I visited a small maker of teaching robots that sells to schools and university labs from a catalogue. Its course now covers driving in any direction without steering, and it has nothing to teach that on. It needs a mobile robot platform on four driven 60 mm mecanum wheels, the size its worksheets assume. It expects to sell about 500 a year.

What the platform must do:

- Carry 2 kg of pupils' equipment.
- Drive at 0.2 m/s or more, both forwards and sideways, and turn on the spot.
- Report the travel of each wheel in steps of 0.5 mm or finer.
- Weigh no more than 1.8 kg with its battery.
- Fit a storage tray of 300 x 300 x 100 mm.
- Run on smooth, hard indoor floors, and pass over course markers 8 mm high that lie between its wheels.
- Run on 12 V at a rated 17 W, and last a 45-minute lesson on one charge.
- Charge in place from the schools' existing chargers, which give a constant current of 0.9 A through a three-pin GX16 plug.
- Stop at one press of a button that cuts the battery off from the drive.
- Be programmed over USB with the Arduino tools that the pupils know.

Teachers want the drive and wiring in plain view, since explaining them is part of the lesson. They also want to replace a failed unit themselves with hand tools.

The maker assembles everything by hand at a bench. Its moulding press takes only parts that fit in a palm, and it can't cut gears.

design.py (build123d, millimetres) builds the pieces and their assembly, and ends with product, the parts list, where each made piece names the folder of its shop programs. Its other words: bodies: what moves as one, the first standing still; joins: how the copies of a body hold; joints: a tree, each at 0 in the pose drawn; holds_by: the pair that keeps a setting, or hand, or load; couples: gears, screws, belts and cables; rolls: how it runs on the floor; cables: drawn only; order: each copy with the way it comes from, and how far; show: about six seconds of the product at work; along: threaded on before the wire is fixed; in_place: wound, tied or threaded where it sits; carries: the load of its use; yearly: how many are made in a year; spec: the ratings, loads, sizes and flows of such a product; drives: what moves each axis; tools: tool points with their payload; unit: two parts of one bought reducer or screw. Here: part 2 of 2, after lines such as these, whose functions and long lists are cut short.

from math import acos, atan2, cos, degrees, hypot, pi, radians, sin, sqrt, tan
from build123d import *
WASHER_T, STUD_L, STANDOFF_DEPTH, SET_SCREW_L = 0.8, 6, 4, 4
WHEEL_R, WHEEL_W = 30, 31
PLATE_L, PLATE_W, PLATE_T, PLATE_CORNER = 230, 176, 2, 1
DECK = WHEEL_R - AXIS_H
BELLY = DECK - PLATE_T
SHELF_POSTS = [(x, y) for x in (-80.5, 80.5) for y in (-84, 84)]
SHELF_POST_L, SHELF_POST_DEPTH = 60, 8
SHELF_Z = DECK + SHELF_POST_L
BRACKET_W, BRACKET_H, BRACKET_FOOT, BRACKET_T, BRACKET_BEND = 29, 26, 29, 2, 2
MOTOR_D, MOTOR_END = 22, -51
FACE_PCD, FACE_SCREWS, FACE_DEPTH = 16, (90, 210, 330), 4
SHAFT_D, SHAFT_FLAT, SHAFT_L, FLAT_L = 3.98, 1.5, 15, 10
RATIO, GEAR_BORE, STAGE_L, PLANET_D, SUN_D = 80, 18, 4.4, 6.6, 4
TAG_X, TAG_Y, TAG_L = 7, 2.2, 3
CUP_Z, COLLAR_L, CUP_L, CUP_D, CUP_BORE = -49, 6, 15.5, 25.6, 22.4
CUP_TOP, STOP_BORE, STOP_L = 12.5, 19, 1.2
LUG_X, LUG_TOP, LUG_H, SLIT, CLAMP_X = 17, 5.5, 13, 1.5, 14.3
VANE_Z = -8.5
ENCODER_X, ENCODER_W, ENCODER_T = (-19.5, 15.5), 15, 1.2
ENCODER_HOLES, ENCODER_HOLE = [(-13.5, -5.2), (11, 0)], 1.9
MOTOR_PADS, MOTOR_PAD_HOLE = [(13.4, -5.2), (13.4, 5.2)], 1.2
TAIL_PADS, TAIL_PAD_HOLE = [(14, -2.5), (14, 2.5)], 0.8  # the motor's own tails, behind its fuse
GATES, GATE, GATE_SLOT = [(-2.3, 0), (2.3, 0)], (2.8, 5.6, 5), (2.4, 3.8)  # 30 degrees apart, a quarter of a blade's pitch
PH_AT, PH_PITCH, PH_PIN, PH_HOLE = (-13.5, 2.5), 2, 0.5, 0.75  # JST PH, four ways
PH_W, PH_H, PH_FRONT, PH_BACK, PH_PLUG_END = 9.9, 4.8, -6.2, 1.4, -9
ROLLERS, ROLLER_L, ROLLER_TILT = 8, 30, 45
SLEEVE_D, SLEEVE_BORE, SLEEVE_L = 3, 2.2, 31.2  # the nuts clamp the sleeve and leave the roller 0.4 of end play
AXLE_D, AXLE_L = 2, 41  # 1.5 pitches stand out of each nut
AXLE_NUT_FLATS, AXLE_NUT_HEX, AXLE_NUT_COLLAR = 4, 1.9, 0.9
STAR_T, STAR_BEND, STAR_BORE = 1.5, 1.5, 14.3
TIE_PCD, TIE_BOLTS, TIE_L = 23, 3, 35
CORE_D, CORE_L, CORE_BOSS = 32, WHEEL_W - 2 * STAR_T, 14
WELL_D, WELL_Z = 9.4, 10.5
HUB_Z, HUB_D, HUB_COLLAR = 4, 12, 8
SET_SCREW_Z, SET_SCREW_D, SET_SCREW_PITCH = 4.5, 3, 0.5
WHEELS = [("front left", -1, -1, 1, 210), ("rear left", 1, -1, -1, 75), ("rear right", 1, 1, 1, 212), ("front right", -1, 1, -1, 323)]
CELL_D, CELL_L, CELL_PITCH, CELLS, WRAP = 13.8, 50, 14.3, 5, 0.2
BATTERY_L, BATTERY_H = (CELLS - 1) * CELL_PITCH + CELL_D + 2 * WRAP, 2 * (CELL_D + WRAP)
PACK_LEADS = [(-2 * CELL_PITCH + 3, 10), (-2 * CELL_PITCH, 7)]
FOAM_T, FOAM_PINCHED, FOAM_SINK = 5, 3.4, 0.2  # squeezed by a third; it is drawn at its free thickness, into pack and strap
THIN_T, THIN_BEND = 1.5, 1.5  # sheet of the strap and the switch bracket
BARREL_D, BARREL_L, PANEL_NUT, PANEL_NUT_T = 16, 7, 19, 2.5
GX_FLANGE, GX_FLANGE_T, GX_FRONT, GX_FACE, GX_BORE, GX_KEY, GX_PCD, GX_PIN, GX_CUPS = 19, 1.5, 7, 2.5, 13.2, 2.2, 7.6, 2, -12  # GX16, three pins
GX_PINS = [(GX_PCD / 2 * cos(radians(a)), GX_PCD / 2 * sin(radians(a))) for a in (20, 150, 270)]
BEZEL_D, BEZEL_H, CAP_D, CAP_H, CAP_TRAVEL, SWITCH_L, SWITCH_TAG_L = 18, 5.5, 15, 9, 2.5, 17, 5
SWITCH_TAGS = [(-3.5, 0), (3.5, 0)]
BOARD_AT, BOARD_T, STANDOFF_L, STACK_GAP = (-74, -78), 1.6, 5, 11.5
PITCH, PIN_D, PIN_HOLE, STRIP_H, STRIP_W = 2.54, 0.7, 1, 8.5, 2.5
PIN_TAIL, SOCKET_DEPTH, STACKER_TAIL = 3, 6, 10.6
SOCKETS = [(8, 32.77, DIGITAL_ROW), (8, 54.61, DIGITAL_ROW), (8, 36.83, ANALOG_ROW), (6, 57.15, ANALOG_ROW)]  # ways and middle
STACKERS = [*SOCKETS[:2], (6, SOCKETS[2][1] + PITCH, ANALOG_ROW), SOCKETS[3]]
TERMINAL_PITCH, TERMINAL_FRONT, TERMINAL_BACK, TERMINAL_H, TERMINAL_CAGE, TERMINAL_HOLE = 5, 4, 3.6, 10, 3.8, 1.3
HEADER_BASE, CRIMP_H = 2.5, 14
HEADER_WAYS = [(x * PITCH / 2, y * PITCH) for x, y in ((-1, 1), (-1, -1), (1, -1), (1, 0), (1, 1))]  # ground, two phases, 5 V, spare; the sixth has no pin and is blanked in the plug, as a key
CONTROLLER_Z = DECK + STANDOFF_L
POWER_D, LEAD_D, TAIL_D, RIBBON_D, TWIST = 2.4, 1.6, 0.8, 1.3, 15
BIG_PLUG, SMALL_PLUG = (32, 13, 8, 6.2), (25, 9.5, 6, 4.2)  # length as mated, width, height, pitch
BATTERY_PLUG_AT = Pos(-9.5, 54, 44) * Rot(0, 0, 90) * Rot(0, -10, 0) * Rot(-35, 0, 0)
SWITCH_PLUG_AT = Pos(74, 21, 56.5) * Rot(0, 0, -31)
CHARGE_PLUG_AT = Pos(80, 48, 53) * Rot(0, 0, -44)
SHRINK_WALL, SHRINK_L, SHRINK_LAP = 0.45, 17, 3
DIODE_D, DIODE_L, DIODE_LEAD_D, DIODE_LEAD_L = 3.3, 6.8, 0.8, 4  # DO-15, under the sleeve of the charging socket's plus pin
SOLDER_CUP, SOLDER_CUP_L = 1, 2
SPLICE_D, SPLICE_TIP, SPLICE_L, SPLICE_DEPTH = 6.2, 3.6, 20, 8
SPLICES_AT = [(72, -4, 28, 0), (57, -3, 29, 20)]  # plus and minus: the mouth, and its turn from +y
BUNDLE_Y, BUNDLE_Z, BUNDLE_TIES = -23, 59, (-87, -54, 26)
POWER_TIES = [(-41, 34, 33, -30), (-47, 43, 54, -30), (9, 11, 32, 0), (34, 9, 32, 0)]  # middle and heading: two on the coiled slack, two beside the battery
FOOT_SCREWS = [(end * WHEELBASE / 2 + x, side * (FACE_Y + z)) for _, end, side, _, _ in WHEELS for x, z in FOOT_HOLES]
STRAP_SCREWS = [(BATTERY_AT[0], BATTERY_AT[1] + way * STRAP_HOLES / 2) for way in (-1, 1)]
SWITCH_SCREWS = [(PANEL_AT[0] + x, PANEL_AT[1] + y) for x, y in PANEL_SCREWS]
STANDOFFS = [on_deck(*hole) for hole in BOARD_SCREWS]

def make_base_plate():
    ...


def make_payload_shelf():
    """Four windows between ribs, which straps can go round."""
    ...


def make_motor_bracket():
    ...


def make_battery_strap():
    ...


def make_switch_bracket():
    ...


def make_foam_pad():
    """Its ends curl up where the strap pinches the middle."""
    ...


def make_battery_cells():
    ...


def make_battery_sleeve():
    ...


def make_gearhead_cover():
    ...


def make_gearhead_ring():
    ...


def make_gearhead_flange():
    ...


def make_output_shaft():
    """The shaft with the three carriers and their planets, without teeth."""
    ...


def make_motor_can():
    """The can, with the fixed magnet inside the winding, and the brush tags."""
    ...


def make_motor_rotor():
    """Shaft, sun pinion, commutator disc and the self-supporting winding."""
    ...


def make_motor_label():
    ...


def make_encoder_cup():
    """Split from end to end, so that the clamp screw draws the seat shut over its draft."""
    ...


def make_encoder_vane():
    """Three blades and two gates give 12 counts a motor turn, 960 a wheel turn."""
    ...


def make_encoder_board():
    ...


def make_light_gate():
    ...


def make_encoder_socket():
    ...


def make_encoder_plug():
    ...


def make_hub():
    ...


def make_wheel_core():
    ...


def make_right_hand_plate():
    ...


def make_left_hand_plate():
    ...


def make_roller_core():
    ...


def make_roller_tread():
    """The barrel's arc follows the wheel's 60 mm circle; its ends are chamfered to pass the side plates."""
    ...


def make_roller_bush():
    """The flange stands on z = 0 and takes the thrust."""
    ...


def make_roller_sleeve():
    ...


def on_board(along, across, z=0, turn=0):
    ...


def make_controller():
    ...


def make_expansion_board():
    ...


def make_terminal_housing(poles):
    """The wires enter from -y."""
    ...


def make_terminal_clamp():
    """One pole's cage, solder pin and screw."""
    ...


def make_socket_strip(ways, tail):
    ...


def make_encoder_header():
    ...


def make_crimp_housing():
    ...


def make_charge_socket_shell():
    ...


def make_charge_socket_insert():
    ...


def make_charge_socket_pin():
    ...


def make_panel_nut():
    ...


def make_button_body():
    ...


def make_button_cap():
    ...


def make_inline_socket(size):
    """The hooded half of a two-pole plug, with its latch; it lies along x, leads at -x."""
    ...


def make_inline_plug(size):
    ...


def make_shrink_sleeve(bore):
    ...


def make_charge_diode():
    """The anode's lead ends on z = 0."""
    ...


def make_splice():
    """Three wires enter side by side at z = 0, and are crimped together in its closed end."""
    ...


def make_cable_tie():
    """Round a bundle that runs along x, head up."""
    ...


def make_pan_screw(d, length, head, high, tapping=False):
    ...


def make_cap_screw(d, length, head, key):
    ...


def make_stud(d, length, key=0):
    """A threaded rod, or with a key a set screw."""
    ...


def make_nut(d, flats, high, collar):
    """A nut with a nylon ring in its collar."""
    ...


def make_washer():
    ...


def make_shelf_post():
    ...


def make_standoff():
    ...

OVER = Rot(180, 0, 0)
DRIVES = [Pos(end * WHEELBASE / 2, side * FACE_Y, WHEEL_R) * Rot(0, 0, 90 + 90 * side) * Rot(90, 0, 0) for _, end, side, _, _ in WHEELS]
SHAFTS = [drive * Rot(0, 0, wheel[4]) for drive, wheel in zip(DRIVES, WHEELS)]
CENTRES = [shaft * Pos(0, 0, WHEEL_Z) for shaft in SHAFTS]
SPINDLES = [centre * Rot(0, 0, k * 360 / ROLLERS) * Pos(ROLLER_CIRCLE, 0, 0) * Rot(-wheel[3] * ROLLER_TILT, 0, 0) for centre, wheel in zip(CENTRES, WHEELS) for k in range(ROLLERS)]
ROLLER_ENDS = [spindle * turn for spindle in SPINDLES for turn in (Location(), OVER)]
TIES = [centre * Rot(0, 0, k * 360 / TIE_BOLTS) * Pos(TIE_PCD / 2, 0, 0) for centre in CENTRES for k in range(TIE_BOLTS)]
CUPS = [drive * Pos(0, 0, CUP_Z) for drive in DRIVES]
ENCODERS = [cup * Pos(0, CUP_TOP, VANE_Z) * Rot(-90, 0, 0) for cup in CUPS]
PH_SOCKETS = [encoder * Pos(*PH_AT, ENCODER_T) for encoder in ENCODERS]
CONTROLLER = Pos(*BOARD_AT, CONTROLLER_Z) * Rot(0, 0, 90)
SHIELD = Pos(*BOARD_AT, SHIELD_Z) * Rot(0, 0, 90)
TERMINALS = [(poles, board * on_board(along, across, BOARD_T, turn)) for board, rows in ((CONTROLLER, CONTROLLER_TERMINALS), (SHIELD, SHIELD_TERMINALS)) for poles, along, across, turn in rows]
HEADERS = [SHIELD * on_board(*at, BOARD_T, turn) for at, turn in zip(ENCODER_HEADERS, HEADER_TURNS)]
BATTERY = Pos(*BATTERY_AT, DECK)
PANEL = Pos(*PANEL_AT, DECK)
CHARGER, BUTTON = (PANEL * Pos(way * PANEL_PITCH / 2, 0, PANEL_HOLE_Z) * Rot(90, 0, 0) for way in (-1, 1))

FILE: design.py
def plates(hand):
    return [centre * turn * Pos(0, 0, CORE_L / 2) for centre, wheel in zip(CENTRES, WHEELS) if wheel[3] == hand for turn in (Location(), OVER)]


def pole_row(poles):
    return [(k - (poles - 1) / 2) * TERMINAL_PITCH for k in range(poles)]


def strips(board, rows, ways):
    return [board * on_board(along, across, BOARD_T) for n, along, across in rows if n == ways]


def at(place, x=0, y=0, z=0):
    return (place * Pos(x, y, z)).position


def way(place, x=0, y=0, z=1):
    return at(place, x, y, z) - place.position


def copies(piece, places):
    return [place * piece for place in places]


def names(piece, count, first=1):
    return [f"{piece}-{first + k}" for k in range(count)]


# ---------------------------------------------------------------- wiring

RED, BLACK, WHITE, BLUE = "#d01f28 plastic", "#1a1a1a plastic", "#eceaf4 plastic", "#8cc8f0 plastic"


def wire(d, colour, *points):
    """One insulated wire, smooth through its points."""
    points = [Vector(p) for p in points]
    steps = [(b - a).normalized() for a, b in zip(points, points[1:])]
    headings = [steps[0], *[(a + b).normalized() for a, b in zip(steps, steps[1:])], steps[-1]]
    return {"d": d, "finish": colour, "through": [["chassis", [round(v, 2) for v in p], [round(v, 3) for v in h]] for p, h in zip(points, headings)]}


def side_by_side(d, colours, starts, path, ends, twist=0):
    """Wires that run together along a path, flat or twisted, and part to their own ends."""
    line = Spline(*path)
    count = round(line.length / (twist / 4 if twist else 6))
    rows, side = [], (starts[-1][-1] - starts[0][-1]).normalized()
    for k in range(count + 1):
        heading = line % (k / count)
        side = (side - heading * side.dot(heading)).normalized()
        turn = k * pi / 2 if twist else 0
        rows.append((line @ (k / count), side * cos(turn) + heading.cross(side) * sin(turn)))
    middle = (len(colours) - 1) / 2
    return [wire(d, colour, *start, *[p + across * (n - middle) * d * 1.03 for p, across in rows], *end[::-1]) for n, (colour, start, end) in enumerate(zip(colours, starts, ends))]


def pole(terminal, k):
    """Inside a terminal's cage, and in front of it."""
    poles, place = TERMINALS[terminal]
    return [at(place, pole_row(poles)[k], y, 3.6) for y in (0, -TERMINAL_FRONT - 2)]


def cavity(place, size, end, k):
    """Inside an inline plug, and behind it."""
    return [at(place, end * (size[0] / 2 + out), (k - 0.5) * size[3]) for out in (-3.5, 2)]


def encoder_cable(n, *path):
    starts = [[at(PH_SOCKETS[n], PH_PLUG_END + x, (k - 1.5) * PH_PITCH, PH_H / 2) for x in (3, -1)] for k in range(4)]
    ends = [[at(HEADERS[n], x, y, z) for z in (STRIP_H, HEADER_BASE + CRIMP_H + 0.5)] for x, y in HEADER_WAYS[:4]]
    return side_by_side(RIBBON_D, [BLUE, WHITE, WHITE, WHITE], starts, path, ends)


def motor_lead(n, terminal, first, *path, twist=0):
    starts = [[at(ENCODERS[n], x + out, y * pull, ENCODER_T + LEAD_D / 2) for out, pull in ((0, 1), (3, 0.85))] for x, y in MOTOR_PADS]
    return side_by_side(LEAD_D, [RED, BLACK], starts, path, [pole(terminal, first + k) for k in (0, 1)], twist)


def motor_tails(n):
    (x, near), (_, far) = TAIL_PADS
    tag = MOTOR_END - CUP_Z - TAG_L + 0.5
    return [wire(TAIL_D, WHITE, *[at(CUPS[n], *p) for p in ((x, CUP_TOP, VANE_Z - near), (x + 0.5, 10, -5.8), (x + 2.5, 5, tag), (x - 0.5, 1.2, tag), (TAG_X + 0.8, TAG_Y - 0.6, tag))]),
            wire(TAIL_D, BLACK, *[at(CUPS[n], *p) for p in ((x, CUP_TOP, VANE_Z - far), (x + 0.8, 8.5, -11), (x + 4.5, 2, -10), (x + 3, -1, -5.5), (x - 1.5, -1.2, tag), (TAG_X + 0.8, 0.6 - TAG_Y, tag))])]


def tag(place, x, y, z):
    """On a solder tag behind the panel, and where the lead leaves its sleeve."""
    return [at(place, x, y, z), at(place, x, y, z - SHRINK_L)]


CHARGE_TAGS = [tag(CHARGER, x, y, GX_CUPS) for x, y in GX_PINS[:2]]
BUTTON_TAGS = [tag(BUTTON, x, y, -SWITCH_L - SWITCH_TAG_L) for x, y in SWITCH_TAGS]
SHRINKS = [CHARGER * Pos(x, y, GX_CUPS + SHRINK_LAP) for x, y in GX_PINS[:2]] + [BUTTON * Pos(x, y, SHRINK_LAP - SWITCH_L - SWITCH_TAG_L) for x, y in SWITCH_TAGS]
DIODE = CHARGER * Pos(*GX_PINS[0], GX_CUPS + SOLDER_CUP_L)
CATHODE = [at(DIODE, z=-DIODE_L - 2 * DIODE_LEAD_L), CHARGE_TAGS[0][1]]
PLUS, MINUS = SPLICES = [Pos(x, y, z) * Rot(0, 0, turn) * Rot(-90, 0, 0) for x, y, z, turn in SPLICES_AT]
LOOM = [Pos(x, y, z) * Rot(0, 0, heading) for x, y, z, heading in POWER_TIES]
CABLE_TIES = [Pos(x, BUNDLE_Y, BUNDLE_Z) * Rot(turn, 0, 0) for x, turn in zip(BUNDLE_TIES, (55, 50, -15))] + [tie * Rot(40, 0, 0) for tie in LOOM]


def spliced(splice, k):
    """On the floor of a splice, and in front of its mouth, for each of its three wires."""
    return [at(splice * Rot(0, 0, 30 + 120 * k), POWER_D / sqrt(3), 0, z) for z in (-SPLICE_DEPTH, 1)]


def tied(k, side, high):
    """One of four places in a tie of the power leads."""
    return at(LOOM[k], 0, side * 0.6 * POWER_D, high * 0.6 * POWER_D)


def harness():
    big, y, z = (BATTERY_PLUG_AT, BIG_PLUG), BUNDLE_Y, BUNDLE_Z
    switch, charge = (SWITCH_PLUG_AT, SMALL_PLUG), (CHARGE_PLUG_AT, SMALL_PLUG)
    pack = [[at(BATTERY, x, CELL_L / 2 + out, high) for out in (0, 5)] for x, high in PACK_LEADS]
    return [
        # encoders
        *encoder_cable(0, (-126.5, -24, 47.5), (-129.5, -24.5, 52), (-124.5, -25.5, 59), (-114, -26, 59), (-87, y, z + 2), (-54, y, z + 2), (-15, y - 1, z + 5), (26, y, z + 2),
                       (44, -27, 59), (46.5, -27, 57), (42, -25.5, 49), (26, y, z - 2), (7, -26.5, 53), (-9.5, -31, 60.5), (-16.5, -32, 58)),
        *encoder_cable(1, (70, -24.5, 46.5), (60, -20.5, 49.5), (47, -17.5, 55.5), (26, y, z - 0.7), (7.5, -23.5, 58.5), (-9.5, -21.5, 59), (-16.5, -24, 57.5)),
        *encoder_cable(2, (126, 25.5, 48), (128, 25.5, 53.5), (123, 22.5, 59.5), (112.5, 15.5, 57.5), (87, 3, z + 1), (53, -11.5, 60), (26, y, z + 0.7), (-15, y + 1, z + 2.2),
                       (-54, y, z + 0.7), (-87, y, z + 0.6), (-103, -19, 66), (-109.5, -20.5, 56.5), (-103, -19.5, 51.5), (-87, y, z - 2), (-72.5, -25.5, 58), (-63.5, -27, 57.5)),
        *encoder_cable(3, (-71.5, 23.5, 47.5), (-66, 18, 50), (-69, 6, 53), (-75, -6, 55), (-72.5, -17, 57), (-54, y + 1, z - 1), (-36, y + 2, z), (-28, -20, 58.5)),
        # motors
        *motor_lead(0, 0, 0, (-74, -32.5, 46), (-72, -37, 47), (-77, -51, 49), (-82.5, -51, 52.5), (-86, -34, 56), (-83.5, -25.5, 52.5), (-86.5, -13.5, 44.5), (-89.5, -1.5, 43),
                    (-84.5, 9, 41.5), (-79, 15.5, 38), (-66.5, 24, 35), (-54, 27, 30), (-44, 24.5, 25), (-41, 20, 25), twist=TWIST),
        *motor_lead(1, 3, 2, (124, -32, 43.5), (125.5, -36.5, 37.5), (121, -43.5, 28), (114, -45, 20.5), (98.5, -43.5, 18), (85.5, -42.5, 18), (71.5, -33.5, 19), (55.5, -28, 19),
                    (38, -20, 19), (22, -7, 26.5), (13, 0.5, 37.5), (-11, 7, 43.5), (-28.5, 17, 39), (-40.5, 13, 36.5)),
        *motor_lead(2, 3, 0, (73.5, 22, 45), (69.5, 18.5, 44), (59.5, 12, 41.5), (35, 12.5, 42), (5, 12.5, 42), (-20, 21, 45), (-39.5, 22.5, 44.5), (-41, 15, 39.5)),
        *motor_lead(3, 0, 2, (-122.5, 26, 41.5), (-126, 22.5, 36), (-118.5, 13, 24), (-107.5, 7.5, 18.5), (-94.5, 3, 19.5), (-84, -6.5, 26), (-80, -17.5, 29.5), (-79.5, -33, 34),
                    (-80.5, -47.5, 36.5), (-73, -50.5, 37), (-66, -38, 38), (-69, -30, 38.5), (-74.5, -13.5, 42), (-75.5, 1, 38),
                    (-73, 16.5, 29), (-64.5, 31, 20), (-56.5, 32, 19), (-49.5, 27, 22), (-49, 19.5, 25), twist=TWIST),
        *[tail for n in range(len(WHEELS)) for tail in motor_tails(n)],
        # battery to its plug: minus is pole 0 and plus pole 1, in both halves
        *side_by_side(POWER_D, [BLACK, RED], pack, [(5.5, 82.5, 25.5), (-0.5, 88.5, 29), (-9.5, 88, 42.5), (-10, 84, 45.5)], [cavity(*big, 1, k) for k in (0, 1)]),
        # plus and minus to their splices, the slack coiled
        wire(POWER_D, RED, *cavity(*big, -1, 1), (-16, 28, 37), (-27, 26, 34.5), tied(0, 1, 1), (-56, 43.5, 33.5), (-58, 49.5, 45), tied(1, 1, -1), (-34, 35.5, 49), (-26, 25.5, 44),
             (-12, 13.5, 37), tied(2, 1, -1), tied(3, 1, -1), (60.5, 15.5, 33.5), (70.5, 8.5, 29), *spliced(PLUS, 1)[::-1]),
        wire(POWER_D, BLACK, *cavity(*big, -1, 0), (-11, 27, 41), (-27, 23.5, 37), tied(0, -1, 1), (-58, 38, 33), (-66.5, 44.5, 42), (-61.5, 46.5, 51.5), tied(1, -1, -1), (-36, 33, 48), (-28, 22.5, 42),
             (-13, 11.5, 35.5), tied(2, -1, -1), tied(3, -1, -1), (49, 8.5, 29), *spliced(MINUS, 1)[::-1]),
        # plus through the button to the controller, minus straight there; on this lead the battery's side is the socket
        wire(POWER_D, RED, *spliced(PLUS, 2), (69, 6.5, 32.5), (58.5, 9, 42.5), (48.5, 11, 53), (44, 23, 58.5), (51.5, 32, 57.5), *cavity(*switch, -1, 1)[::-1]),
        *side_by_side(POWER_D, [RED, RED], [cavity(*switch, 1, k) for k in (0, 1)], [(92.5, 8.5, 53.5), (92.5, -3.5, 49), (80, -9.5, 48.5), (64, -5, 43.5), (57.5, -11.5, 38)], BUTTON_TAGS),
        wire(POWER_D, RED, *pole(1, 1), (-27, 22, 28.5), (-32.5, 29.5, 30), tied(0, 1, -1), (-51, 49, 29.5), (-58.5, 57, 42), (-56, 53, 54), tied(1, 1, 1), (-32, 37.5, 52), (-23.5, 27, 46.5),
             (-9.5, 16.5, 37), tied(2, 1, 1), tied(3, 1, 1), (43, 8, 38.5), (45.5, 9.5, 47), (44.5, 20, 55), (51, 27.5, 56), *cavity(*switch, -1, 0)[::-1]),
        wire(POWER_D, BLACK, *pole(1, 0), (-22.5, 21, 26), (-31, 26.5, 27), tied(0, -1, -1), (-57, 43, 28.5), (-66, 52, 40), (-61, 51, 55), tied(1, -1, 1), (-36, 33.5, 53), (-26, 21, 47.5),
             (-12, 12, 39), tied(2, -1, 1), tied(3, -1, 1), (49.5, 6.5, 32), *spliced(MINUS, 2)[::-1]),
        # charging socket, from the splices; on this lead the battery's side is the plug, so that the button's plug doesn't fit it
        wire(POWER_D, RED, *cavity(*charge, 1, 1), (96, 32, 52.5), (96, 21, 49.5), (87.5, 13.5, 41.5), (74.5, 5.5, 30.5), *spliced(PLUS, 0)[::-1]),
        wire(POWER_D, BLACK, *cavity(*charge, 1, 0), (92.5, 30, 52), (92, 21, 49), (84, 13.5, 42.5), (66.5, 16.5, 38), (56, 9.5, 33), *spliced(MINUS, 0)[::-1]),
        wire(POWER_D, RED, *cavity(*charge, -1, 1), (67, 70, 54), (72, 79.5, 48), (80, 72, 31), (79, 46, 24), (78, 22, 21), (66, 8, 20), (50, -4, 21), (38, -15, 29), (33.5, -29, 38), *CATHODE[::-1]),
        wire(POWER_D, BLACK, *cavity(*charge, -1, 0), (64, 65.5, 53.5), (66.5, 77, 51.5), (73, 80, 41), (75, 70, 29), (76, 48, 23), (75, 24, 21), (63, 10, 20), (46, -2, 21), (33, -13, 29), (26, -27.5, 40), *CHARGE_TAGS[1][::-1]),
    ]


if __name__ == "__main__":
    two, four = ([place for poles, place in TERMINALS if poles == n] for n in (2, 4))
    nut_m3 = make_nut(3, 5.5, 2.4, 1.6)
    assembly = Compound(children=[
        Pos(0, 0, BELLY) * make_base_plate(),  # Base plate-1
        *copies(make_motor_bracket(), DRIVES),  # Motor bracket
        *copies(make_pan_screw(2, 5, 4, 1.6), [Pos(x, y, BELLY) * OVER for x, y in FOOT_SCREWS]),  # Foot screw
        *copies(make_gearhead_cover(), DRIVES),  # Gearhead cover
        *copies(make_gearhead_ring(), DRIVES),  # Gearhead ring
        *copies(make_gearhead_flange(), DRIVES),  # Gearhead flange
        *copies(make_motor_can(), DRIVES),  # Motor can
        *copies(make_motor_label(), DRIVES),  # Motor label
        *copies(make_motor_rotor(), DRIVES),  # Motor rotor
        *copies(make_output_shaft(), SHAFTS),  # Output shaft
        *copies(make_pan_screw(2, 5, 4, 1.6), [d * Rot(0, 0, a) * Pos(FACE_PCD / 2, 0, BRACKET_T) for d in DRIVES for a in FACE_SCREWS]),  # Motor screw
        *copies(make_encoder_cup(), CUPS),  # Encoder cup
        *copies(make_pan_screw(2.2, 13, 4.2, 1.8, True), [c * Pos(CLAMP_X, LUG_TOP, COLLAR_L / 2) * Rot(-90, 0, 0) for c in CUPS]),  # Clamp screw
        *copies(make_encoder_vane(), [c * Pos(0, 0, VANE_Z) for c in CUPS]),  # Encoder vane
        *copies(make_encoder_board(), ENCODERS),  # Encoder board
        *copies(make_light_gate(), [e * Pos(*g) for e in ENCODERS for g in GATES]),  # Light gate
        *copies(make_encoder_socket(), PH_SOCKETS),  # Encoder socket
        *copies(make_encoder_plug(), PH_SOCKETS),  # Encoder plug
        *copies(make_pan_screw(1.7, 6, 3.2, 1.4, True), [e * Pos(*h, ENCODER_T) for e in ENCODERS for h in ENCODER_HOLES]),  # Encoder screw
        *copies(make_hub(), [s * Pos(0, 0, HUB_Z) for s in SHAFTS]),  # Hub
        *copies(make_stud(SET_SCREW_D, SET_SCREW_L, 1.5), [s * Pos(-SHAFT_FLAT - SET_SCREW_L, 0, HUB_Z + SET_SCREW_Z) * Rot(0, -90, 0) for s in SHAFTS]),  # Set screw
        *copies(make_wheel_core(), CENTRES),  # Wheel core
        *copies(make_right_hand_plate(), plates(1)),  # Right-hand plate
        *copies(make_left_hand_plate(), plates(-1)),  # Left-hand plate
        *copies(make_pan_screw(3, TIE_L, 5.6, 2.4), [t * OVER * Pos(0, 0, WHEEL_W / 2) for t in TIES]),  # Tie bolt
        *copies(nut_m3, [t * Pos(0, 0, WHEEL_W / 2) for t in TIES]),  # Tie nut
        *copies(make_washer(), [c * Pos(0, 0, WELL_Z) for c in CENTRES]),  # Wheel washer
        *copies(make_cap_screw(4, 10, 7, 3), [c * Pos(0, 0, WELL_Z + WASHER_T) for c in CENTRES]),  # Wheel screw
        *copies(make_roller_tread(), SPINDLES),  # Roller tread
        *copies(make_roller_core(), SPINDLES),  # Roller core
        *copies(make_roller_bush(), [e * Pos(0, 0, ROLLER_L / 2) for e in ROLLER_ENDS]),  # Roller bush
        *copies(make_roller_sleeve(), SPINDLES),  # Roller sleeve
        *copies(make_stud(AXLE_D, AXLE_L), [s * Pos(0, 0, AXLE_L / 2) for s in SPINDLES]),  # Roller axle
        *copies(make_nut(AXLE_D, AXLE_NUT_FLATS, AXLE_NUT_HEX, AXLE_NUT_COLLAR), [e * Pos(0, 0, SLEEVE_L / 2 + STAR_T) for e in ROLLER_ENDS]),  # Axle nut
        BATTERY * make_battery_sleeve(),  # Battery-1
        BATTERY * make_battery_cells(),  # Battery cells-1
        BATTERY * Pos(0, 0, BATTERY_H - FOAM_SINK) * make_foam_pad(),  # Foam pad-1
        BATTERY * make_battery_strap(),  # Battery strap-1
        *copies(make_pan_screw(3, 8, 5.6, 2.4), [Pos(x, y, BELLY) * OVER for x, y in STRAP_SCREWS]),  # Strap screw
        *copies(nut_m3, [Pos(x, y, DECK + THIN_T) for x, y in STRAP_SCREWS]),  # Strap nut
        PANEL * make_switch_bracket(),  # Switch bracket-1
        *copies(make_cap_screw(3, 8, 5.5, 2.5), [Pos(x, y, DECK + THIN_T) for x, y in SWITCH_SCREWS]),  # Bracket screw
        *copies(nut_m3, [Pos(x, y, BELLY) * OVER for x, y in SWITCH_SCREWS + STANDOFFS]),  # Plate nut
        CHARGER * make_charge_socket_shell(),  # Charging socket-1
        CHARGER * make_charge_socket_insert(),  # Charging socket insert-1
        *copies(make_charge_socket_pin(), [CHARGER * Pos(x, y) for x, y in GX_PINS]),  # Charging socket pin
        BUTTON * make_button_body(),  # Power switch-1
        BUTTON * make_button_cap(),  # Power button-1
        *copies(make_panel_nut(), [CHARGER, BUTTON]),  # Panel nut
        *copies(make_standoff(), [Pos(x, y, DECK) for x, y in STANDOFFS]),  # Standoff
        *copies(make_pan_screw(3, 5, 5.6, 2.4), [Pos(x, y, CONTROLLER_Z + BOARD_T) for x, y in STANDOFFS]),  # Board screw
        CONTROLLER * make_controller(),  # Controller-1
        SHIELD * make_expansion_board(),  # Expansion board-1
        *copies(make_terminal_housing(4), four),  # Motor terminal
        *copies(make_terminal_clamp(), [place * Pos(x, 0) for place in four for x in pole_row(4)]),  # Motor terminal clamp
        *copies(make_terminal_housing(2), two),  # Supply terminal
        *copies(make_terminal_clamp(), [place * Pos(x, 0) for place in two for x in pole_row(2)]),  # Supply terminal clamp
        *copies(make_socket_strip(8, PIN_TAIL), strips(CONTROLLER, SOCKETS, 8)),  # Long socket
        *copies(make_socket_strip(6, PIN_TAIL), strips(CONTROLLER, SOCKETS, 6)),  # Short socket
        *copies(make_socket_strip(8, STACKER_TAIL), strips(SHIELD, STACKERS, 8)),  # Long stacker
        *copies(make_socket_strip(6, STACKER_TAIL), strips(SHIELD, STACKERS, 6)),  # Short stacker
        *copies(make_encoder_header(), HEADERS),  # Encoder header
        *copies(make_crimp_housing(), [h * Pos(0, 0, HEADER_BASE) for h in HEADERS]),  # Header plug
        BATTERY_PLUG_AT * make_inline_socket(BIG_PLUG),  # Battery socket-1
        BATTERY_PLUG_AT * make_inline_plug(BIG_PLUG),  # Battery plug-1
        *copies(make_inline_socket(SMALL_PLUG), [SWITCH_PLUG_AT, CHARGE_PLUG_AT]),  # Inline socket
        *copies(make_inline_plug(SMALL_PLUG), [SWITCH_PLUG_AT, CHARGE_PLUG_AT]),  # Inline plug
        DIODE * make_charge_diode(),  # Charge diode-1
        SHRINKS[0] * make_shrink_sleeve(DIODE_D),  # Diode sleeve-1
        *copies(make_shrink_sleeve(POWER_D), SHRINKS[1:]),  # Shrink sleeve
        *copies(make_splice(), SPLICES),  # Splice
        *copies(make_cable_tie(), CABLE_TIES),  # Cable tie
        *copies(make_shelf_post(), [Pos(x, y, DECK) for x, y in SHELF_POSTS]),  # Shelf post
        *copies(make_pan_screw(3, 8, 5.6, 2.4), [Pos(x, y, BELLY) * OVER for x, y in SHELF_POSTS]),  # Post screw
        Pos(0, 0, SHELF_Z) * make_payload_shelf(),  # Payload shelf-1
        *copies(make_pan_screw(3, 8, 5.6, 2.4), [Pos(x, y, SHELF_Z + PLATE_T) for x, y in SHELF_POSTS]),  # Shelf screw
    ])


# ---------------------------------------------------------------- product

BLUE_METAL, BRIGHT = "#14a5dc anodised aluminium", "aluminium"
GEARMOTOR = "coreless planetary gearmotor 22 mm, 12 V, 80:1, 120 rpm, 0.5 N m, stall 1.8 A, with knurled rear shaft"
PACK = "NiMH battery pack 12 V 1800 mAh, 10 AA cells, with 5 A resettable fuse"
GX16 = "GX16 panel socket, 3 pins, 7 A"
SWITCH = "latching push button switch 16 mm, red, 12 V 10 A"
BIG, SMALL = "Tamiya inline plug and socket, 2 poles, 15 A", "mini Tamiya inline plug and socket, 2 poles, 10 A"


def made(folder, material, finish, **more):
    return {"folder": folder, "material": material, "finish": finish, **more}


def bought(name, material, finish, grams, **more):
    return {"bought": name, "material": material, "finish": finish, "grams": grams, **more}


def thread(male, d, pitch, start, end):
    return {"male": male, "d": d, "pitch": pitch, "from": list(start), "to": list(end)}


def terminal(piece, poles):
    name = f"KF128 screw terminal, {poles} poles, 5 mm pitch, 300 V 10 A"
    return {piece: bought(name, "PA66", "#82d08c plastic", 0.25 * poles), f"{piece} clamp": bought(name, "brass", "tin", 0.6)}


def clamps(piece, k):
    poles = 4 if piece == "Motor terminal" else 2
    return names(f"{piece} clamp", poles, poles * (k - 1) + 1)


def roller_copies(n):
    return [f"Roller tread-{n + 1}", f"Roller core-{n + 1}", *names("Roller bush", 2, 2 * n + 1)]


def wheel_plates(n):
    return names("Right-hand plate" if WHEELS[n][3] > 0 else "Left-hand plate", 2, n // 2 * 2 + 1)


def wheel_copies(n):
    return [*[f"{piece}-{n + 1}" for piece in ("Output shaft", "Hub", "Set screw", "Wheel core", "Wheel washer", "Wheel screw")], *wheel_plates(n),
            *[copy for piece, each in (("Tie bolt", TIE_BOLTS), ("Tie nut", TIE_BOLTS), ("Roller sleeve", ROLLERS), ("Roller axle", ROLLERS), ("Axle nut", 2 * ROLLERS)) for copy in names(piece, each, each * n + 1)]]


def put(what, direction=None, travel=25):
    step = {"put": [what] if isinstance(what, str) else what}
    return step if direction is None else {**step, "from": [round(v, 5) for v in direction], "travel": travel}


def roller_steps(n):
    # The axle's outer nut is run on to a gauge, with the rod in a collet, and bonded: it is the head that a spanner holds while the inner nut is tightened
    axis, out = way(SPINDLES[n]), way(SPINDLES[n], 1, 0, 0)
    tread, core, near, far = roller_copies(n)
    return [{"group": f"roller {n + 1}", "steps": [put(core), put(tread, axis, 35), put(near, axis, 6), put(far, -axis, 6), put(f"Roller sleeve-{n + 1}", axis, 35)]},
            {"group": f"axle {n + 1}", "steps": [put(f"Roller axle-{n + 1}"), put(f"Axle nut-{2 * n + 1}", axis, 6)]},
            put(f"@roller {n + 1}", out, 20), put(f"@axle {n + 1}", axis, 45), put(f"Axle nut-{2 * n + 2}", -axis, 6)]


def wheel_steps(n):
    # The tie nuts come last. Until then a plate lifts 1 mm on its boss and key, which opens the tabs by 0.7 for the rollers; the eight sleeves then set the plates to each other
    out, (outer, inner), name = way(DRIVES[n]), wheel_plates(n), f"{WHEELS[n][0]} wheel"
    return [put(f"Hub-{n + 1}", out, 15), put(f"Set screw-{n + 1}", way(SHAFTS[n], -1, 0, 0), 6),
            {"group": name, "steps": [put(f"Wheel core-{n + 1}"), put(outer, out, 10), put(inner, -out, 10), put(names("Tie bolt", TIE_BOLTS, TIE_BOLTS * n + 1), -out, 40),
                                      *[step for k in range(ROLLERS) for step in roller_steps(ROLLERS * n + k)], put(names("Tie nut", TIE_BOLTS, TIE_BOLTS * n + 1), out, 8)]},
            put(f"@{name}", out, 35), put(f"Wheel washer-{n + 1}", out, 10), put(f"Wheel screw-{n + 1}", out, 20)]


def drive_steps(n):
    one, inward, name = (lambda *pieces: [f"{piece}-{n + 1}" for piece in pieces]), -way(DRIVES[n]), WHEELS[n][0]
    return [{"group": f"{name} drive", "steps": [
        put(one("Motor bracket")), put(one("Gearhead cover", "Gearhead ring", "Gearhead flange", "Motor can", "Motor label", "Motor rotor", "Output shaft"), inward, 45),
        put(names("Motor screw", 3, 3 * n + 1), -inward, 8), put(one("Encoder cup"), inward, 25), put(one("Clamp screw"), ABOVE, 16), put(one("Encoder vane"), inward, 12),
        {"group": f"{name} encoder", "steps": [put(one("Encoder board")), put(names("Light gate", 2, 2 * n + 1), BELOW, 5), put(one("Encoder socket"), ABOVE, 5)]},
        put(f"@{name} encoder", ABOVE, 12), put(names("Encoder screw", 2, 2 * n + 1), ABOVE, 8)]},
        put(f"@{name} drive", ABOVE, 40), put(names("Foot screw", 4, 4 * n + 1), BELOW, 8)]


ABOVE, BELOW, FRONT, BEHIND = (0, 0, 1), (0, 0, -1), (0, -1, 0), (0, 1, 0)
FOUR = range(len(WHEELS))
BOARD_TERMINALS = {"Controller-1": [("Motor terminal", 1), ("Supply terminal", 1), ("Supply terminal", 2)], "Expansion board-1": [("Motor terminal", 2), ("Supply terminal", 3), ("Supply terminal", 4)]}
BOARD_STRIPS = {"Controller-1": [*names("Long socket", 3), "Short socket-1"], "Expansion board-1": [*names("Long stacker", 2), *names("Short stacker", 2), *names("Encoder header", 4)]}
LOCKED = [("Foot screw", 4, "Motor bracket"), ("Motor screw", 3, "Gearhead cover"), ("Set screw", 1, "Hub"), ("Wheel screw", 1, "Hub"), ("Board screw", 1, "Standoff"),
          ("Post screw", 1, "Shelf post"), ("Shelf screw", 1, "Shelf post")]
# At a wheel with 12 V on its motor: N m, and degrees a second (0.38 m/s). The bridge drops 2 to 3 V, so a pack at 12 V gives 1.1 N m and 0.32 m/s.
# With the payload, 1 m/s2 on the level takes 0.03 N m a wheel, and a slope of 45 degrees 0.19.
RATED, STALL, TOP_SPEED = 0.5, 1.5, 720


def board_group(board):
    parts = [*[[f"{piece}-{k}", *clamps(piece, k)] for piece, k in BOARD_TERMINALS[board]], *BOARD_STRIPS[board]]
    return {"group": board[:-2].lower(), "steps": [put(board), *[put(part, ABOVE, 15) for part in parts]]}


product = {
    "name": "Mobile robot platform on four 60 mm mecanum wheels",
    "yearly": 500,
    "pieces": {
        "Base plate": made("base_plate", "aluminium 5052-H32", BLUE_METAL),
        "Payload shelf": made("payload_shelf", "aluminium 5052-H32", BLUE_METAL),
        "Motor bracket": made("motor_bracket", "steel DC01", "black paint"),
        "Battery strap": made("battery_strap", "aluminium 5052-H32", BLUE_METAL),
        "Switch bracket": made("switch_bracket", "aluminium 5052-H32", BLUE_METAL),
        "Foam pad": made("foam_pad", "foam", "white foam"),
        "Encoder cup": made("encoder_cup", "ABS", "black plastic"),
        "Encoder vane": made("encoder_vane", "acetal (POM)", "black plastic"),
        "Hub": made("hub", "aluminium 6061-T6", BRIGHT),
        "Wheel core": made("wheel_core", "PA6", "#dcdcd8 plastic"),
        "Right-hand plate": made("right_hand_plate", "aluminium 5052-H32", BRIGHT),
        "Left-hand plate": made("left_hand_plate", "aluminium 5052-H32", BRIGHT),
        "Roller tread": made("roller_tread", "TPE", "black rubber"),
        "Roller core": made("roller_core", "PP", "black plastic"),
        "Roller bush": made("roller_bush", "brass C260", "brass"),
        "Roller sleeve": made("roller_sleeve", "stainless steel 304", "stainless steel"),
        "Encoder board": made("encoder_board", "FR4", "#1c8a46 plastic"),
        "Controller": made("controller", "FR4", "#1c8a46 plastic"),
        "Expansion board": made("expansion_board", "FR4", "#1c8a46 plastic"),
        "Gearhead cover": bought(GEARMOTOR, "zinc", "zinc steel", 9, threads=[thread(False, 2, 0.4, *[at(Rot(0, 0, a), FACE_PCD / 2, 0, z) for z in (0, -FACE_DEPTH)]) for a in FACE_SCREWS]),
        "Gearhead ring": bought(GEARMOTOR, "steel", "#2b2b2d paint", 12),
        "Gearhead flange": bought(GEARMOTOR, "zinc", "zinc steel", 5),
        "Output shaft": bought(GEARMOTOR, "steel", "steel", 15),
        "Motor can": bought(GEARMOTOR, "steel", "nickel", 52),
        "Motor rotor": bought(GEARMOTOR, "copper", "copper", 9),
        "Motor label": bought(GEARMOTOR, "PET", "white plastic", 0.1),
        "Light gate": bought("slotted photo interrupter, 2.4 mm gap, 5 V 10 mA", "PC", "black plastic", 0.1),
        "Encoder socket": bought("JST PH socket, 4 ways, side entry, 2 A", "PA66", "white plastic", 0.3),
        "Encoder plug": bought("JST PH plug, 4 ways, with crimp contacts, 2 A", "PA66", "white plastic", 0.3),
        "Battery": bought(PACK, "PVC", "#15734a plastic", 10),
        "Battery cells": bought(PACK, "steel", "nickel", 270),
        "Charging socket": bought(GX16, "zinc", "nickel", 6.5, threads=[thread(True, BARREL_D, 1, (0, 0, 0), (0, 0, -BARREL_L))]),
        "Charging socket insert": bought(GX16, "bakelite", "black plastic", 1.4),
        "Charging socket pin": bought(GX16, "brass", "nickel", 0.5),
        "Power switch": bought(SWITCH, "PA66", "black plastic", 6, threads=[thread(True, BARREL_D, 1, (0, 0, 0), (0, 0, -BARREL_L))]),
        "Power button": bought(SWITCH, "PC", "#d8141c plastic", 1.2),
        "Panel nut": bought("hex panel nut M16x1, 19 across flats", "brass", "nickel", 2.6, threads=[thread(False, BARREL_D, 1, (0, 0, -THIN_T), (0, 0, -THIN_T - PANEL_NUT_T))]),
        "Shelf post": bought("aluminium hex standoff M3, 5.5 across flats, 60 long, tapped at both ends", "aluminium 6061-T6", BRIGHT, 3.9,
                             threads=[thread(False, 3, 0.5, (0, 0, 0), (0, 0, SHELF_POST_DEPTH)), thread(False, 3, 0.5, (0, 0, SHELF_POST_L), (0, 0, SHELF_POST_L - SHELF_POST_DEPTH))]),
        "Standoff": bought("brass board standoff M3, 5 long, with a stud of 6", "brass", "brass", 1.2,
                           threads=[thread(True, 3, 0.5, (0, 0, 0), (0, 0, -STUD_L)), thread(False, 3, 0.5, (0, 0, STANDOFF_L), (0, 0, STANDOFF_L - STANDOFF_DEPTH))]),
        **terminal("Motor terminal", 4),
        **terminal("Supply terminal", 2),
        "Long socket": bought("female header, one row of 8, 2.54 mm pitch, 8.5 mm high, 3 A", "PA66", "black plastic", 0.7),
        "Short socket": bought("female header, one row of 6, 2.54 mm pitch, 8.5 mm high, 3 A", "PA66", "black plastic", 0.5),
        "Long stacker": bought("stacking header, one row of 8, 2.54 mm pitch, long pins, 3 A", "PA66", "black plastic", 0.9),
        "Short stacker": bought("stacking header, one row of 6, 2.54 mm pitch, long pins, 3 A", "PA66", "black plastic", 0.7),
        "Encoder header": bought("male header, two rows of 3, 2.54 mm pitch, one pin left out as a key, 3 A", "PA66", "black plastic", 0.35),
        "Header plug": bought("crimp plug 2x3, 2.54 mm pitch, with contacts and a keying peg", "PA66", "black plastic", 0.7),
        "Battery socket": bought(BIG, "PA66", "#e4e6d6 plastic", 2.5),
        "Battery plug": bought(BIG, "PA66", "#e4e6d6 plastic", 2.5),
        "Inline socket": bought(SMALL, "PA66", "#d5e8ac plastic", 1.2),
        "Inline plug": bought(SMALL, "PA66", "#d5e8ac plastic", 1.2),
        "Shrink sleeve": bought("heat-shrink tube 4.8 / 2.4", "polyolefin", "black rubber", 0.1),
        "Charge diode": bought("Schottky diode SB240, DO-15, 40 V 2 A", "epoxy", "black plastic", 0.4),
        "Diode sleeve": bought("heat-shrink tube 6.4 / 3.2", "polyolefin", "black rubber", 0.15),
        "Splice": bought("closed-end crimp splice in heat-shrink, for three wires of 0.75 mm2, 15 A", "polyolefin", "black rubber", 0.7),
        "Cable tie": bought("cable tie 2.5 x 100, nylon, 80 N", "PA66", "white plastic", 0.2, flexible=True),
        "Foot screw": {"bought": "ISO7045 M2x5"},
        "Motor screw": {"bought": "ISO7045 M2x5"},
        "Clamp screw": {"bought": "TAPPING 2.2x13", "finish": "brass"},
        "Encoder screw": {"bought": "TAPPING 1.7x6", "finish": "brass"},
        "Set screw": {"bought": "ISO4026 M3x4", "finish": "blackened steel"},
        "Tie bolt": {"bought": "ISO7045 M3x35"},
        "Tie nut": {"bought": "ISO10511 M3"},
        "Wheel washer": {"bought": "ISO7089 M4"},
        "Wheel screw": {"bought": "ISO4762 M4x10", "finish": "stainless steel"},  # to 0.4 N m, about 15 MPa on the core's floor; the hub's flats carry the torque
        "Roller axle": {"bought": f"ROD M{AXLE_D}x{AXLE_L}"},
        "Axle nut": bought("nylon-insert lock nut M2, 4 across flats, 2.8 high", "steel", "zinc steel", 0.18, threads=[thread(False, AXLE_D, 0.4, (0, 0, 0), (0, 0, AXLE_NUT_HEX))]),
        "Strap screw": {"bought": "ISO7045 M3x8"},
        "Strap nut": {"bought": "ISO10511 M3"},
        "Bracket screw": {"bought": "ISO4762 M3x8", "finish": "stainless steel"},
        "Plate nut": {"bought": "ISO10511 M3"},
        "Board screw": {"bought": "ISO7045 M3x5"},
        "Post screw": {"bought": "ISO7045 M3x8"},
        "Shelf screw": {"bought": "ISO7045 M3x8"},
    },

    "bodies": {
        "chassis": ["Base plate-1"],
        **{f"{WHEELS[n][0]} wheel": wheel_copies(n) for n in FOUR},
        **{f"{WHEELS[n][0]} rotor": [f"Motor rotor-{n + 1}", f"Encoder vane-{n + 1}"] for n in FOUR},
        **{f"roller {n + 1}": roller_copies(n) for n in range(len(SPINDLES))},
        "button": ["Power button-1"],
    },
    "joins": [
        *[[tread, core, "overmould"] for tread, core, _, _ in map(roller_copies, range(len(SPINDLES)))],
        *[[bush, core, "press"] for _, core, *bushes in map(roller_copies, range(len(SPINDLES))) for bush in bushes],
        *[[f"Axle nut-{2 * n + 1}", f"Roller axle-{n + 1}", "glue"] for n in range(len(SPINDLES))],  # high-strength threadlocker
        ["Charge diode-1", "Charging socket pin-1", "solder"],
        *[[f"{a}-{n + 1}", f"{b}-{n + 1}", how] for n in FOUR for a, b, how in (
            ("Encoder cup", "Motor can", "clamp"), ("Encoder vane", "Motor rotor", "press"), ("Encoder socket", "Encoder board", "solder"))],
        *[[gate, f"Encoder board-{n + 1}", "solder"] for n in FOUR for gate in names("Light gate", 2, 2 * n + 1)],
        *[[clamp, board, "solder"] for board, parts in BOARD_TERMINALS.items() for piece, k in parts for clamp in clamps(piece, k)],
        *[[strip, board, "solder"] for board, parts in BOARD_STRIPS.items() for strip in parts],
        # Plugs and stacking pins are held by their contact springs, and pull off by hand
        *[[f"{plug}-{n + 1}", f"{socket}-{n + 1}", "press"] for n in FOUR for plug, socket in (("Encoder plug", "Encoder socket"), ("Header plug", "Encoder header"))],
        *[[stacker, socket, "press"] for socket, stacker in zip(*BOARD_STRIPS.values())],
        # Screws in tapped metal have medium threadlocker, which a driver undoes; all nuts but the panel's have a nylon ring
        *[[screw, f"{piece}-{n + 1}", "glue"] for n in FOUR for kind, each, piece in LOCKED for screw in names(kind, each, each * n + 1)],
        # Strap and base plate are the clamp's halves: two screws press the pack on the plate through the foam, with about 90 N
        ["Battery strap-1", "Foam pad-1", "clamp"], ["Battery strap-1", "Battery-1", "clamp"],
    ],
    "joints": [
        *[{"name": f"{WHEELS[n][0]} wheel", "type": "hinge", "on": "chassis", "moves": f"{WHEELS[n][0]} wheel", "at": list(CENTRES[n].position), "axis": [0, 1, 0]} for n in FOUR],
        *[{"name": f"{WHEELS[n][0]} rotor", "type": "hinge", "on": "chassis", "moves": f"{WHEELS[n][0]} rotor", "at": list(CUPS[n].position), "axis": [0, 1, 0]} for n in FOUR],
        *[{"name": f"roller {n + 1}", "type": "hinge", "on": f"{WHEELS[n // ROLLERS][0]} wheel", "moves": f"roller {n + 1}", "at": list(spindle.position), "axis": list(way(spindle))} for n, spindle in enumerate(SPINDLES)],
        {"name": "button", "type": "slide", "on": "chassis", "moves": "button", "at": list(BUTTON.position), "axis": [0, 1, 0], "range": [0, CAP_TRAVEL], "holds_by": ["Power switch-1", "Power button-1"]},
    ],
    "couples": [{"follows": f"{WHEELS[n][0]} rotor", "drive": f"{WHEELS[n][0]} wheel", "ratio": RATIO, "between": [f"Motor rotor-{n + 1}", f"Output shaft-{n + 1}"], "unit": True} for n in FOUR],
    "drives": [{"joint": f"{WHEELS[n][0]} wheel", "by": [f"Motor can-{n + 1}", f"Motor rotor-{n + 1}"], "rated": RATED, "peak": STALL, "speed": TOP_SPEED} for n in FOUR],
    # It also runs sideways (one diagonal pair against the other) and spins (left against right); only the run along x is listed
    "rolls": {"along": [1, 0, 0], "wheels": [[f"{WHEELS[n][0]} wheel", *names("Roller tread", ROLLERS, ROLLERS * n + 1)] for n in FOUR]},
    "tools": [{"on": "Payload shelf-1", "at": [0, 0, SHELF_Z + PLATE_T], "payload_kg": 2}],
    "carries": [{"on": ["Payload shelf-1"], "newtons": 20}],
    # 12 V rail (14 V when full): the NiMH pack (1.8 Ah, fuse holds 5 A), white plug, splice, green plug, red button, controller's battery terminal; 2.4 A rated, 5.2 A with four motors stalled.
    #   The button is the stop: it cuts both bridges and the logic. An 18 V suppressor takes what the motors give back when the robot is pushed; the rail's capacitors bear 35 V.
    #   Each bridge channel is cut off at 2 A, so also when it reverses from full speed. A stalled motor takes 1.2 to 1.4 A, until its own resettable fuse (holds 0.6 A) opens.
    #   The expansion board takes 12 V through the VIN pin of the stacking headers (3 A): 1.3 A rated, 2.9 A for those seconds with both rear motors stalled on a full pack.
    # Charging, from a constant-current charger of 0.9 A: socket, diode, green plug, splices. The diode keeps the socket's bare pins dead.
    #   The two green plugs have opposite genders. If the battery's two halves are mated, plus meets plus and minus the controller's feed: no current flows.
    # 5 V rails: a 78M05 on each board, behind a diode, its tab on the ground plane (0.12 A, 1.1 W, 80 C at most). USB or the jack feeds the controller's, and this the expansion board's through a diode.
    # 3.3 V rail: the controller's second regulator, for the radio sockets (50 mA). Servos, on all three-pin digital rows, take their supply from their own terminals only (3 A).
    # Serial input: USB holds it high through 1k; RS485 and the radios can only pull it low, through diodes. A TVS array guards the USB socket's lines.
    # Front left motor: controller's L298P B (D3, D2), twisted red and black lead. Front right: its A (D11, D12), twisted lead. 2 A a channel.
    # Rear right motor: expansion board's L298P B (D9, D8), red and black lead. Rear left: its A (D10, D7), red and black lead.
    # Encoders, by four-way ribbons with keyed plugs (5 V, ground, two phases): front left A0 and A1, rear left A2 and A3, rear right D4 and D5, front right A4 and A5.
    #   I2C shares A4 and A5, so it can't be used with the front right encoder plugged in.
    # Motor leads are soldered through the encoder boards' holes, and a bead of silicone over each joint takes the pull
    "cables": harness(),
    "order": [
        put("Base plate-1"),
        put(names("Standoff", 4), ABOVE, 10), put(names("Plate nut", 4, 3), BELOW, 8),
        put(names("Shelf post", 4), ABOVE, 10), put(names("Post screw", 4), BELOW, 10),
        *[step for n in FOUR for step in drive_steps(n)],
        {"group": "switch panel", "steps": [put("Switch bracket-1"), put(["Charging socket-1", "Charging socket insert-1", *names("Charging socket pin", 3)], FRONT, 20), put("Panel nut-1", BEHIND, 20),
                                            put(["Power switch-1", "Power button-1"], FRONT, 30), put("Panel nut-2", BEHIND, 30), put("Charge diode-1", BEHIND, 8),
                                            put(["Diode sleeve-1", *names("Shrink sleeve", 3)], BEHIND, 20)]},
        put("@switch panel", ABOVE, 45), put(names("Bracket screw", 2), ABOVE, 12), put(names("Plate nut", 2), BELOW, 8),
        board_group("Controller-1"), put("@controller", ABOVE, 40), put(names("Board screw", 4), ABOVE, 8),
        board_group("Expansion board-1"), put("@expansion board", ABOVE, 25),
        put(["Battery-1", "Battery cells-1"], ABOVE, 40), put("Foam pad-1", ABOVE, 10), put("Battery strap-1", ABOVE, 40), put(names("Strap screw", 2), BELOW, 10), put(names("Strap nut", 2), ABOVE, 8),
        *[step for n in FOUR for step in wheel_steps(n)],
        *[put(f"Encoder plug-{n + 1}", way(PH_SOCKETS[n], -1, 0, 0), 6) for n in FOUR],
        *[put(plug, ABOVE, 10) for plug in names("Header plug", 4)],
        put(names("Splice", len(SPLICES)), ABOVE, 15),
        *[put([f"Inline socket-{k}", f"Inline plug-{k}"], ABOVE, 15) for k in (1, 2)],  # each half comes on its own leads, and they are then mated, as is the battery's plug
        {"put": names("Cable tie", len(CABLE_TIES)), "in_place": "tied"},
        put(["Battery socket-1", "Battery plug-1"], (-1, 0, 0), 15),
        put("Payload shelf-1", ABOVE, 25), put(names("Shelf screw", 4), ABOVE, 10),
    ],
    "show": [
        {"move": {"button": CAP_TRAVEL}, "seconds": 0.4},
        {"move": {"roll": -300}, "seconds": 2},
        {"move": {"roll": 150}, "seconds": 2.5},
        {"move": {"roll": 0}, "seconds": 1.2},
    ],
    "spec": {"grams": 1600, "size": [258, 264, None], "volts": 12, "watts": 17},
}
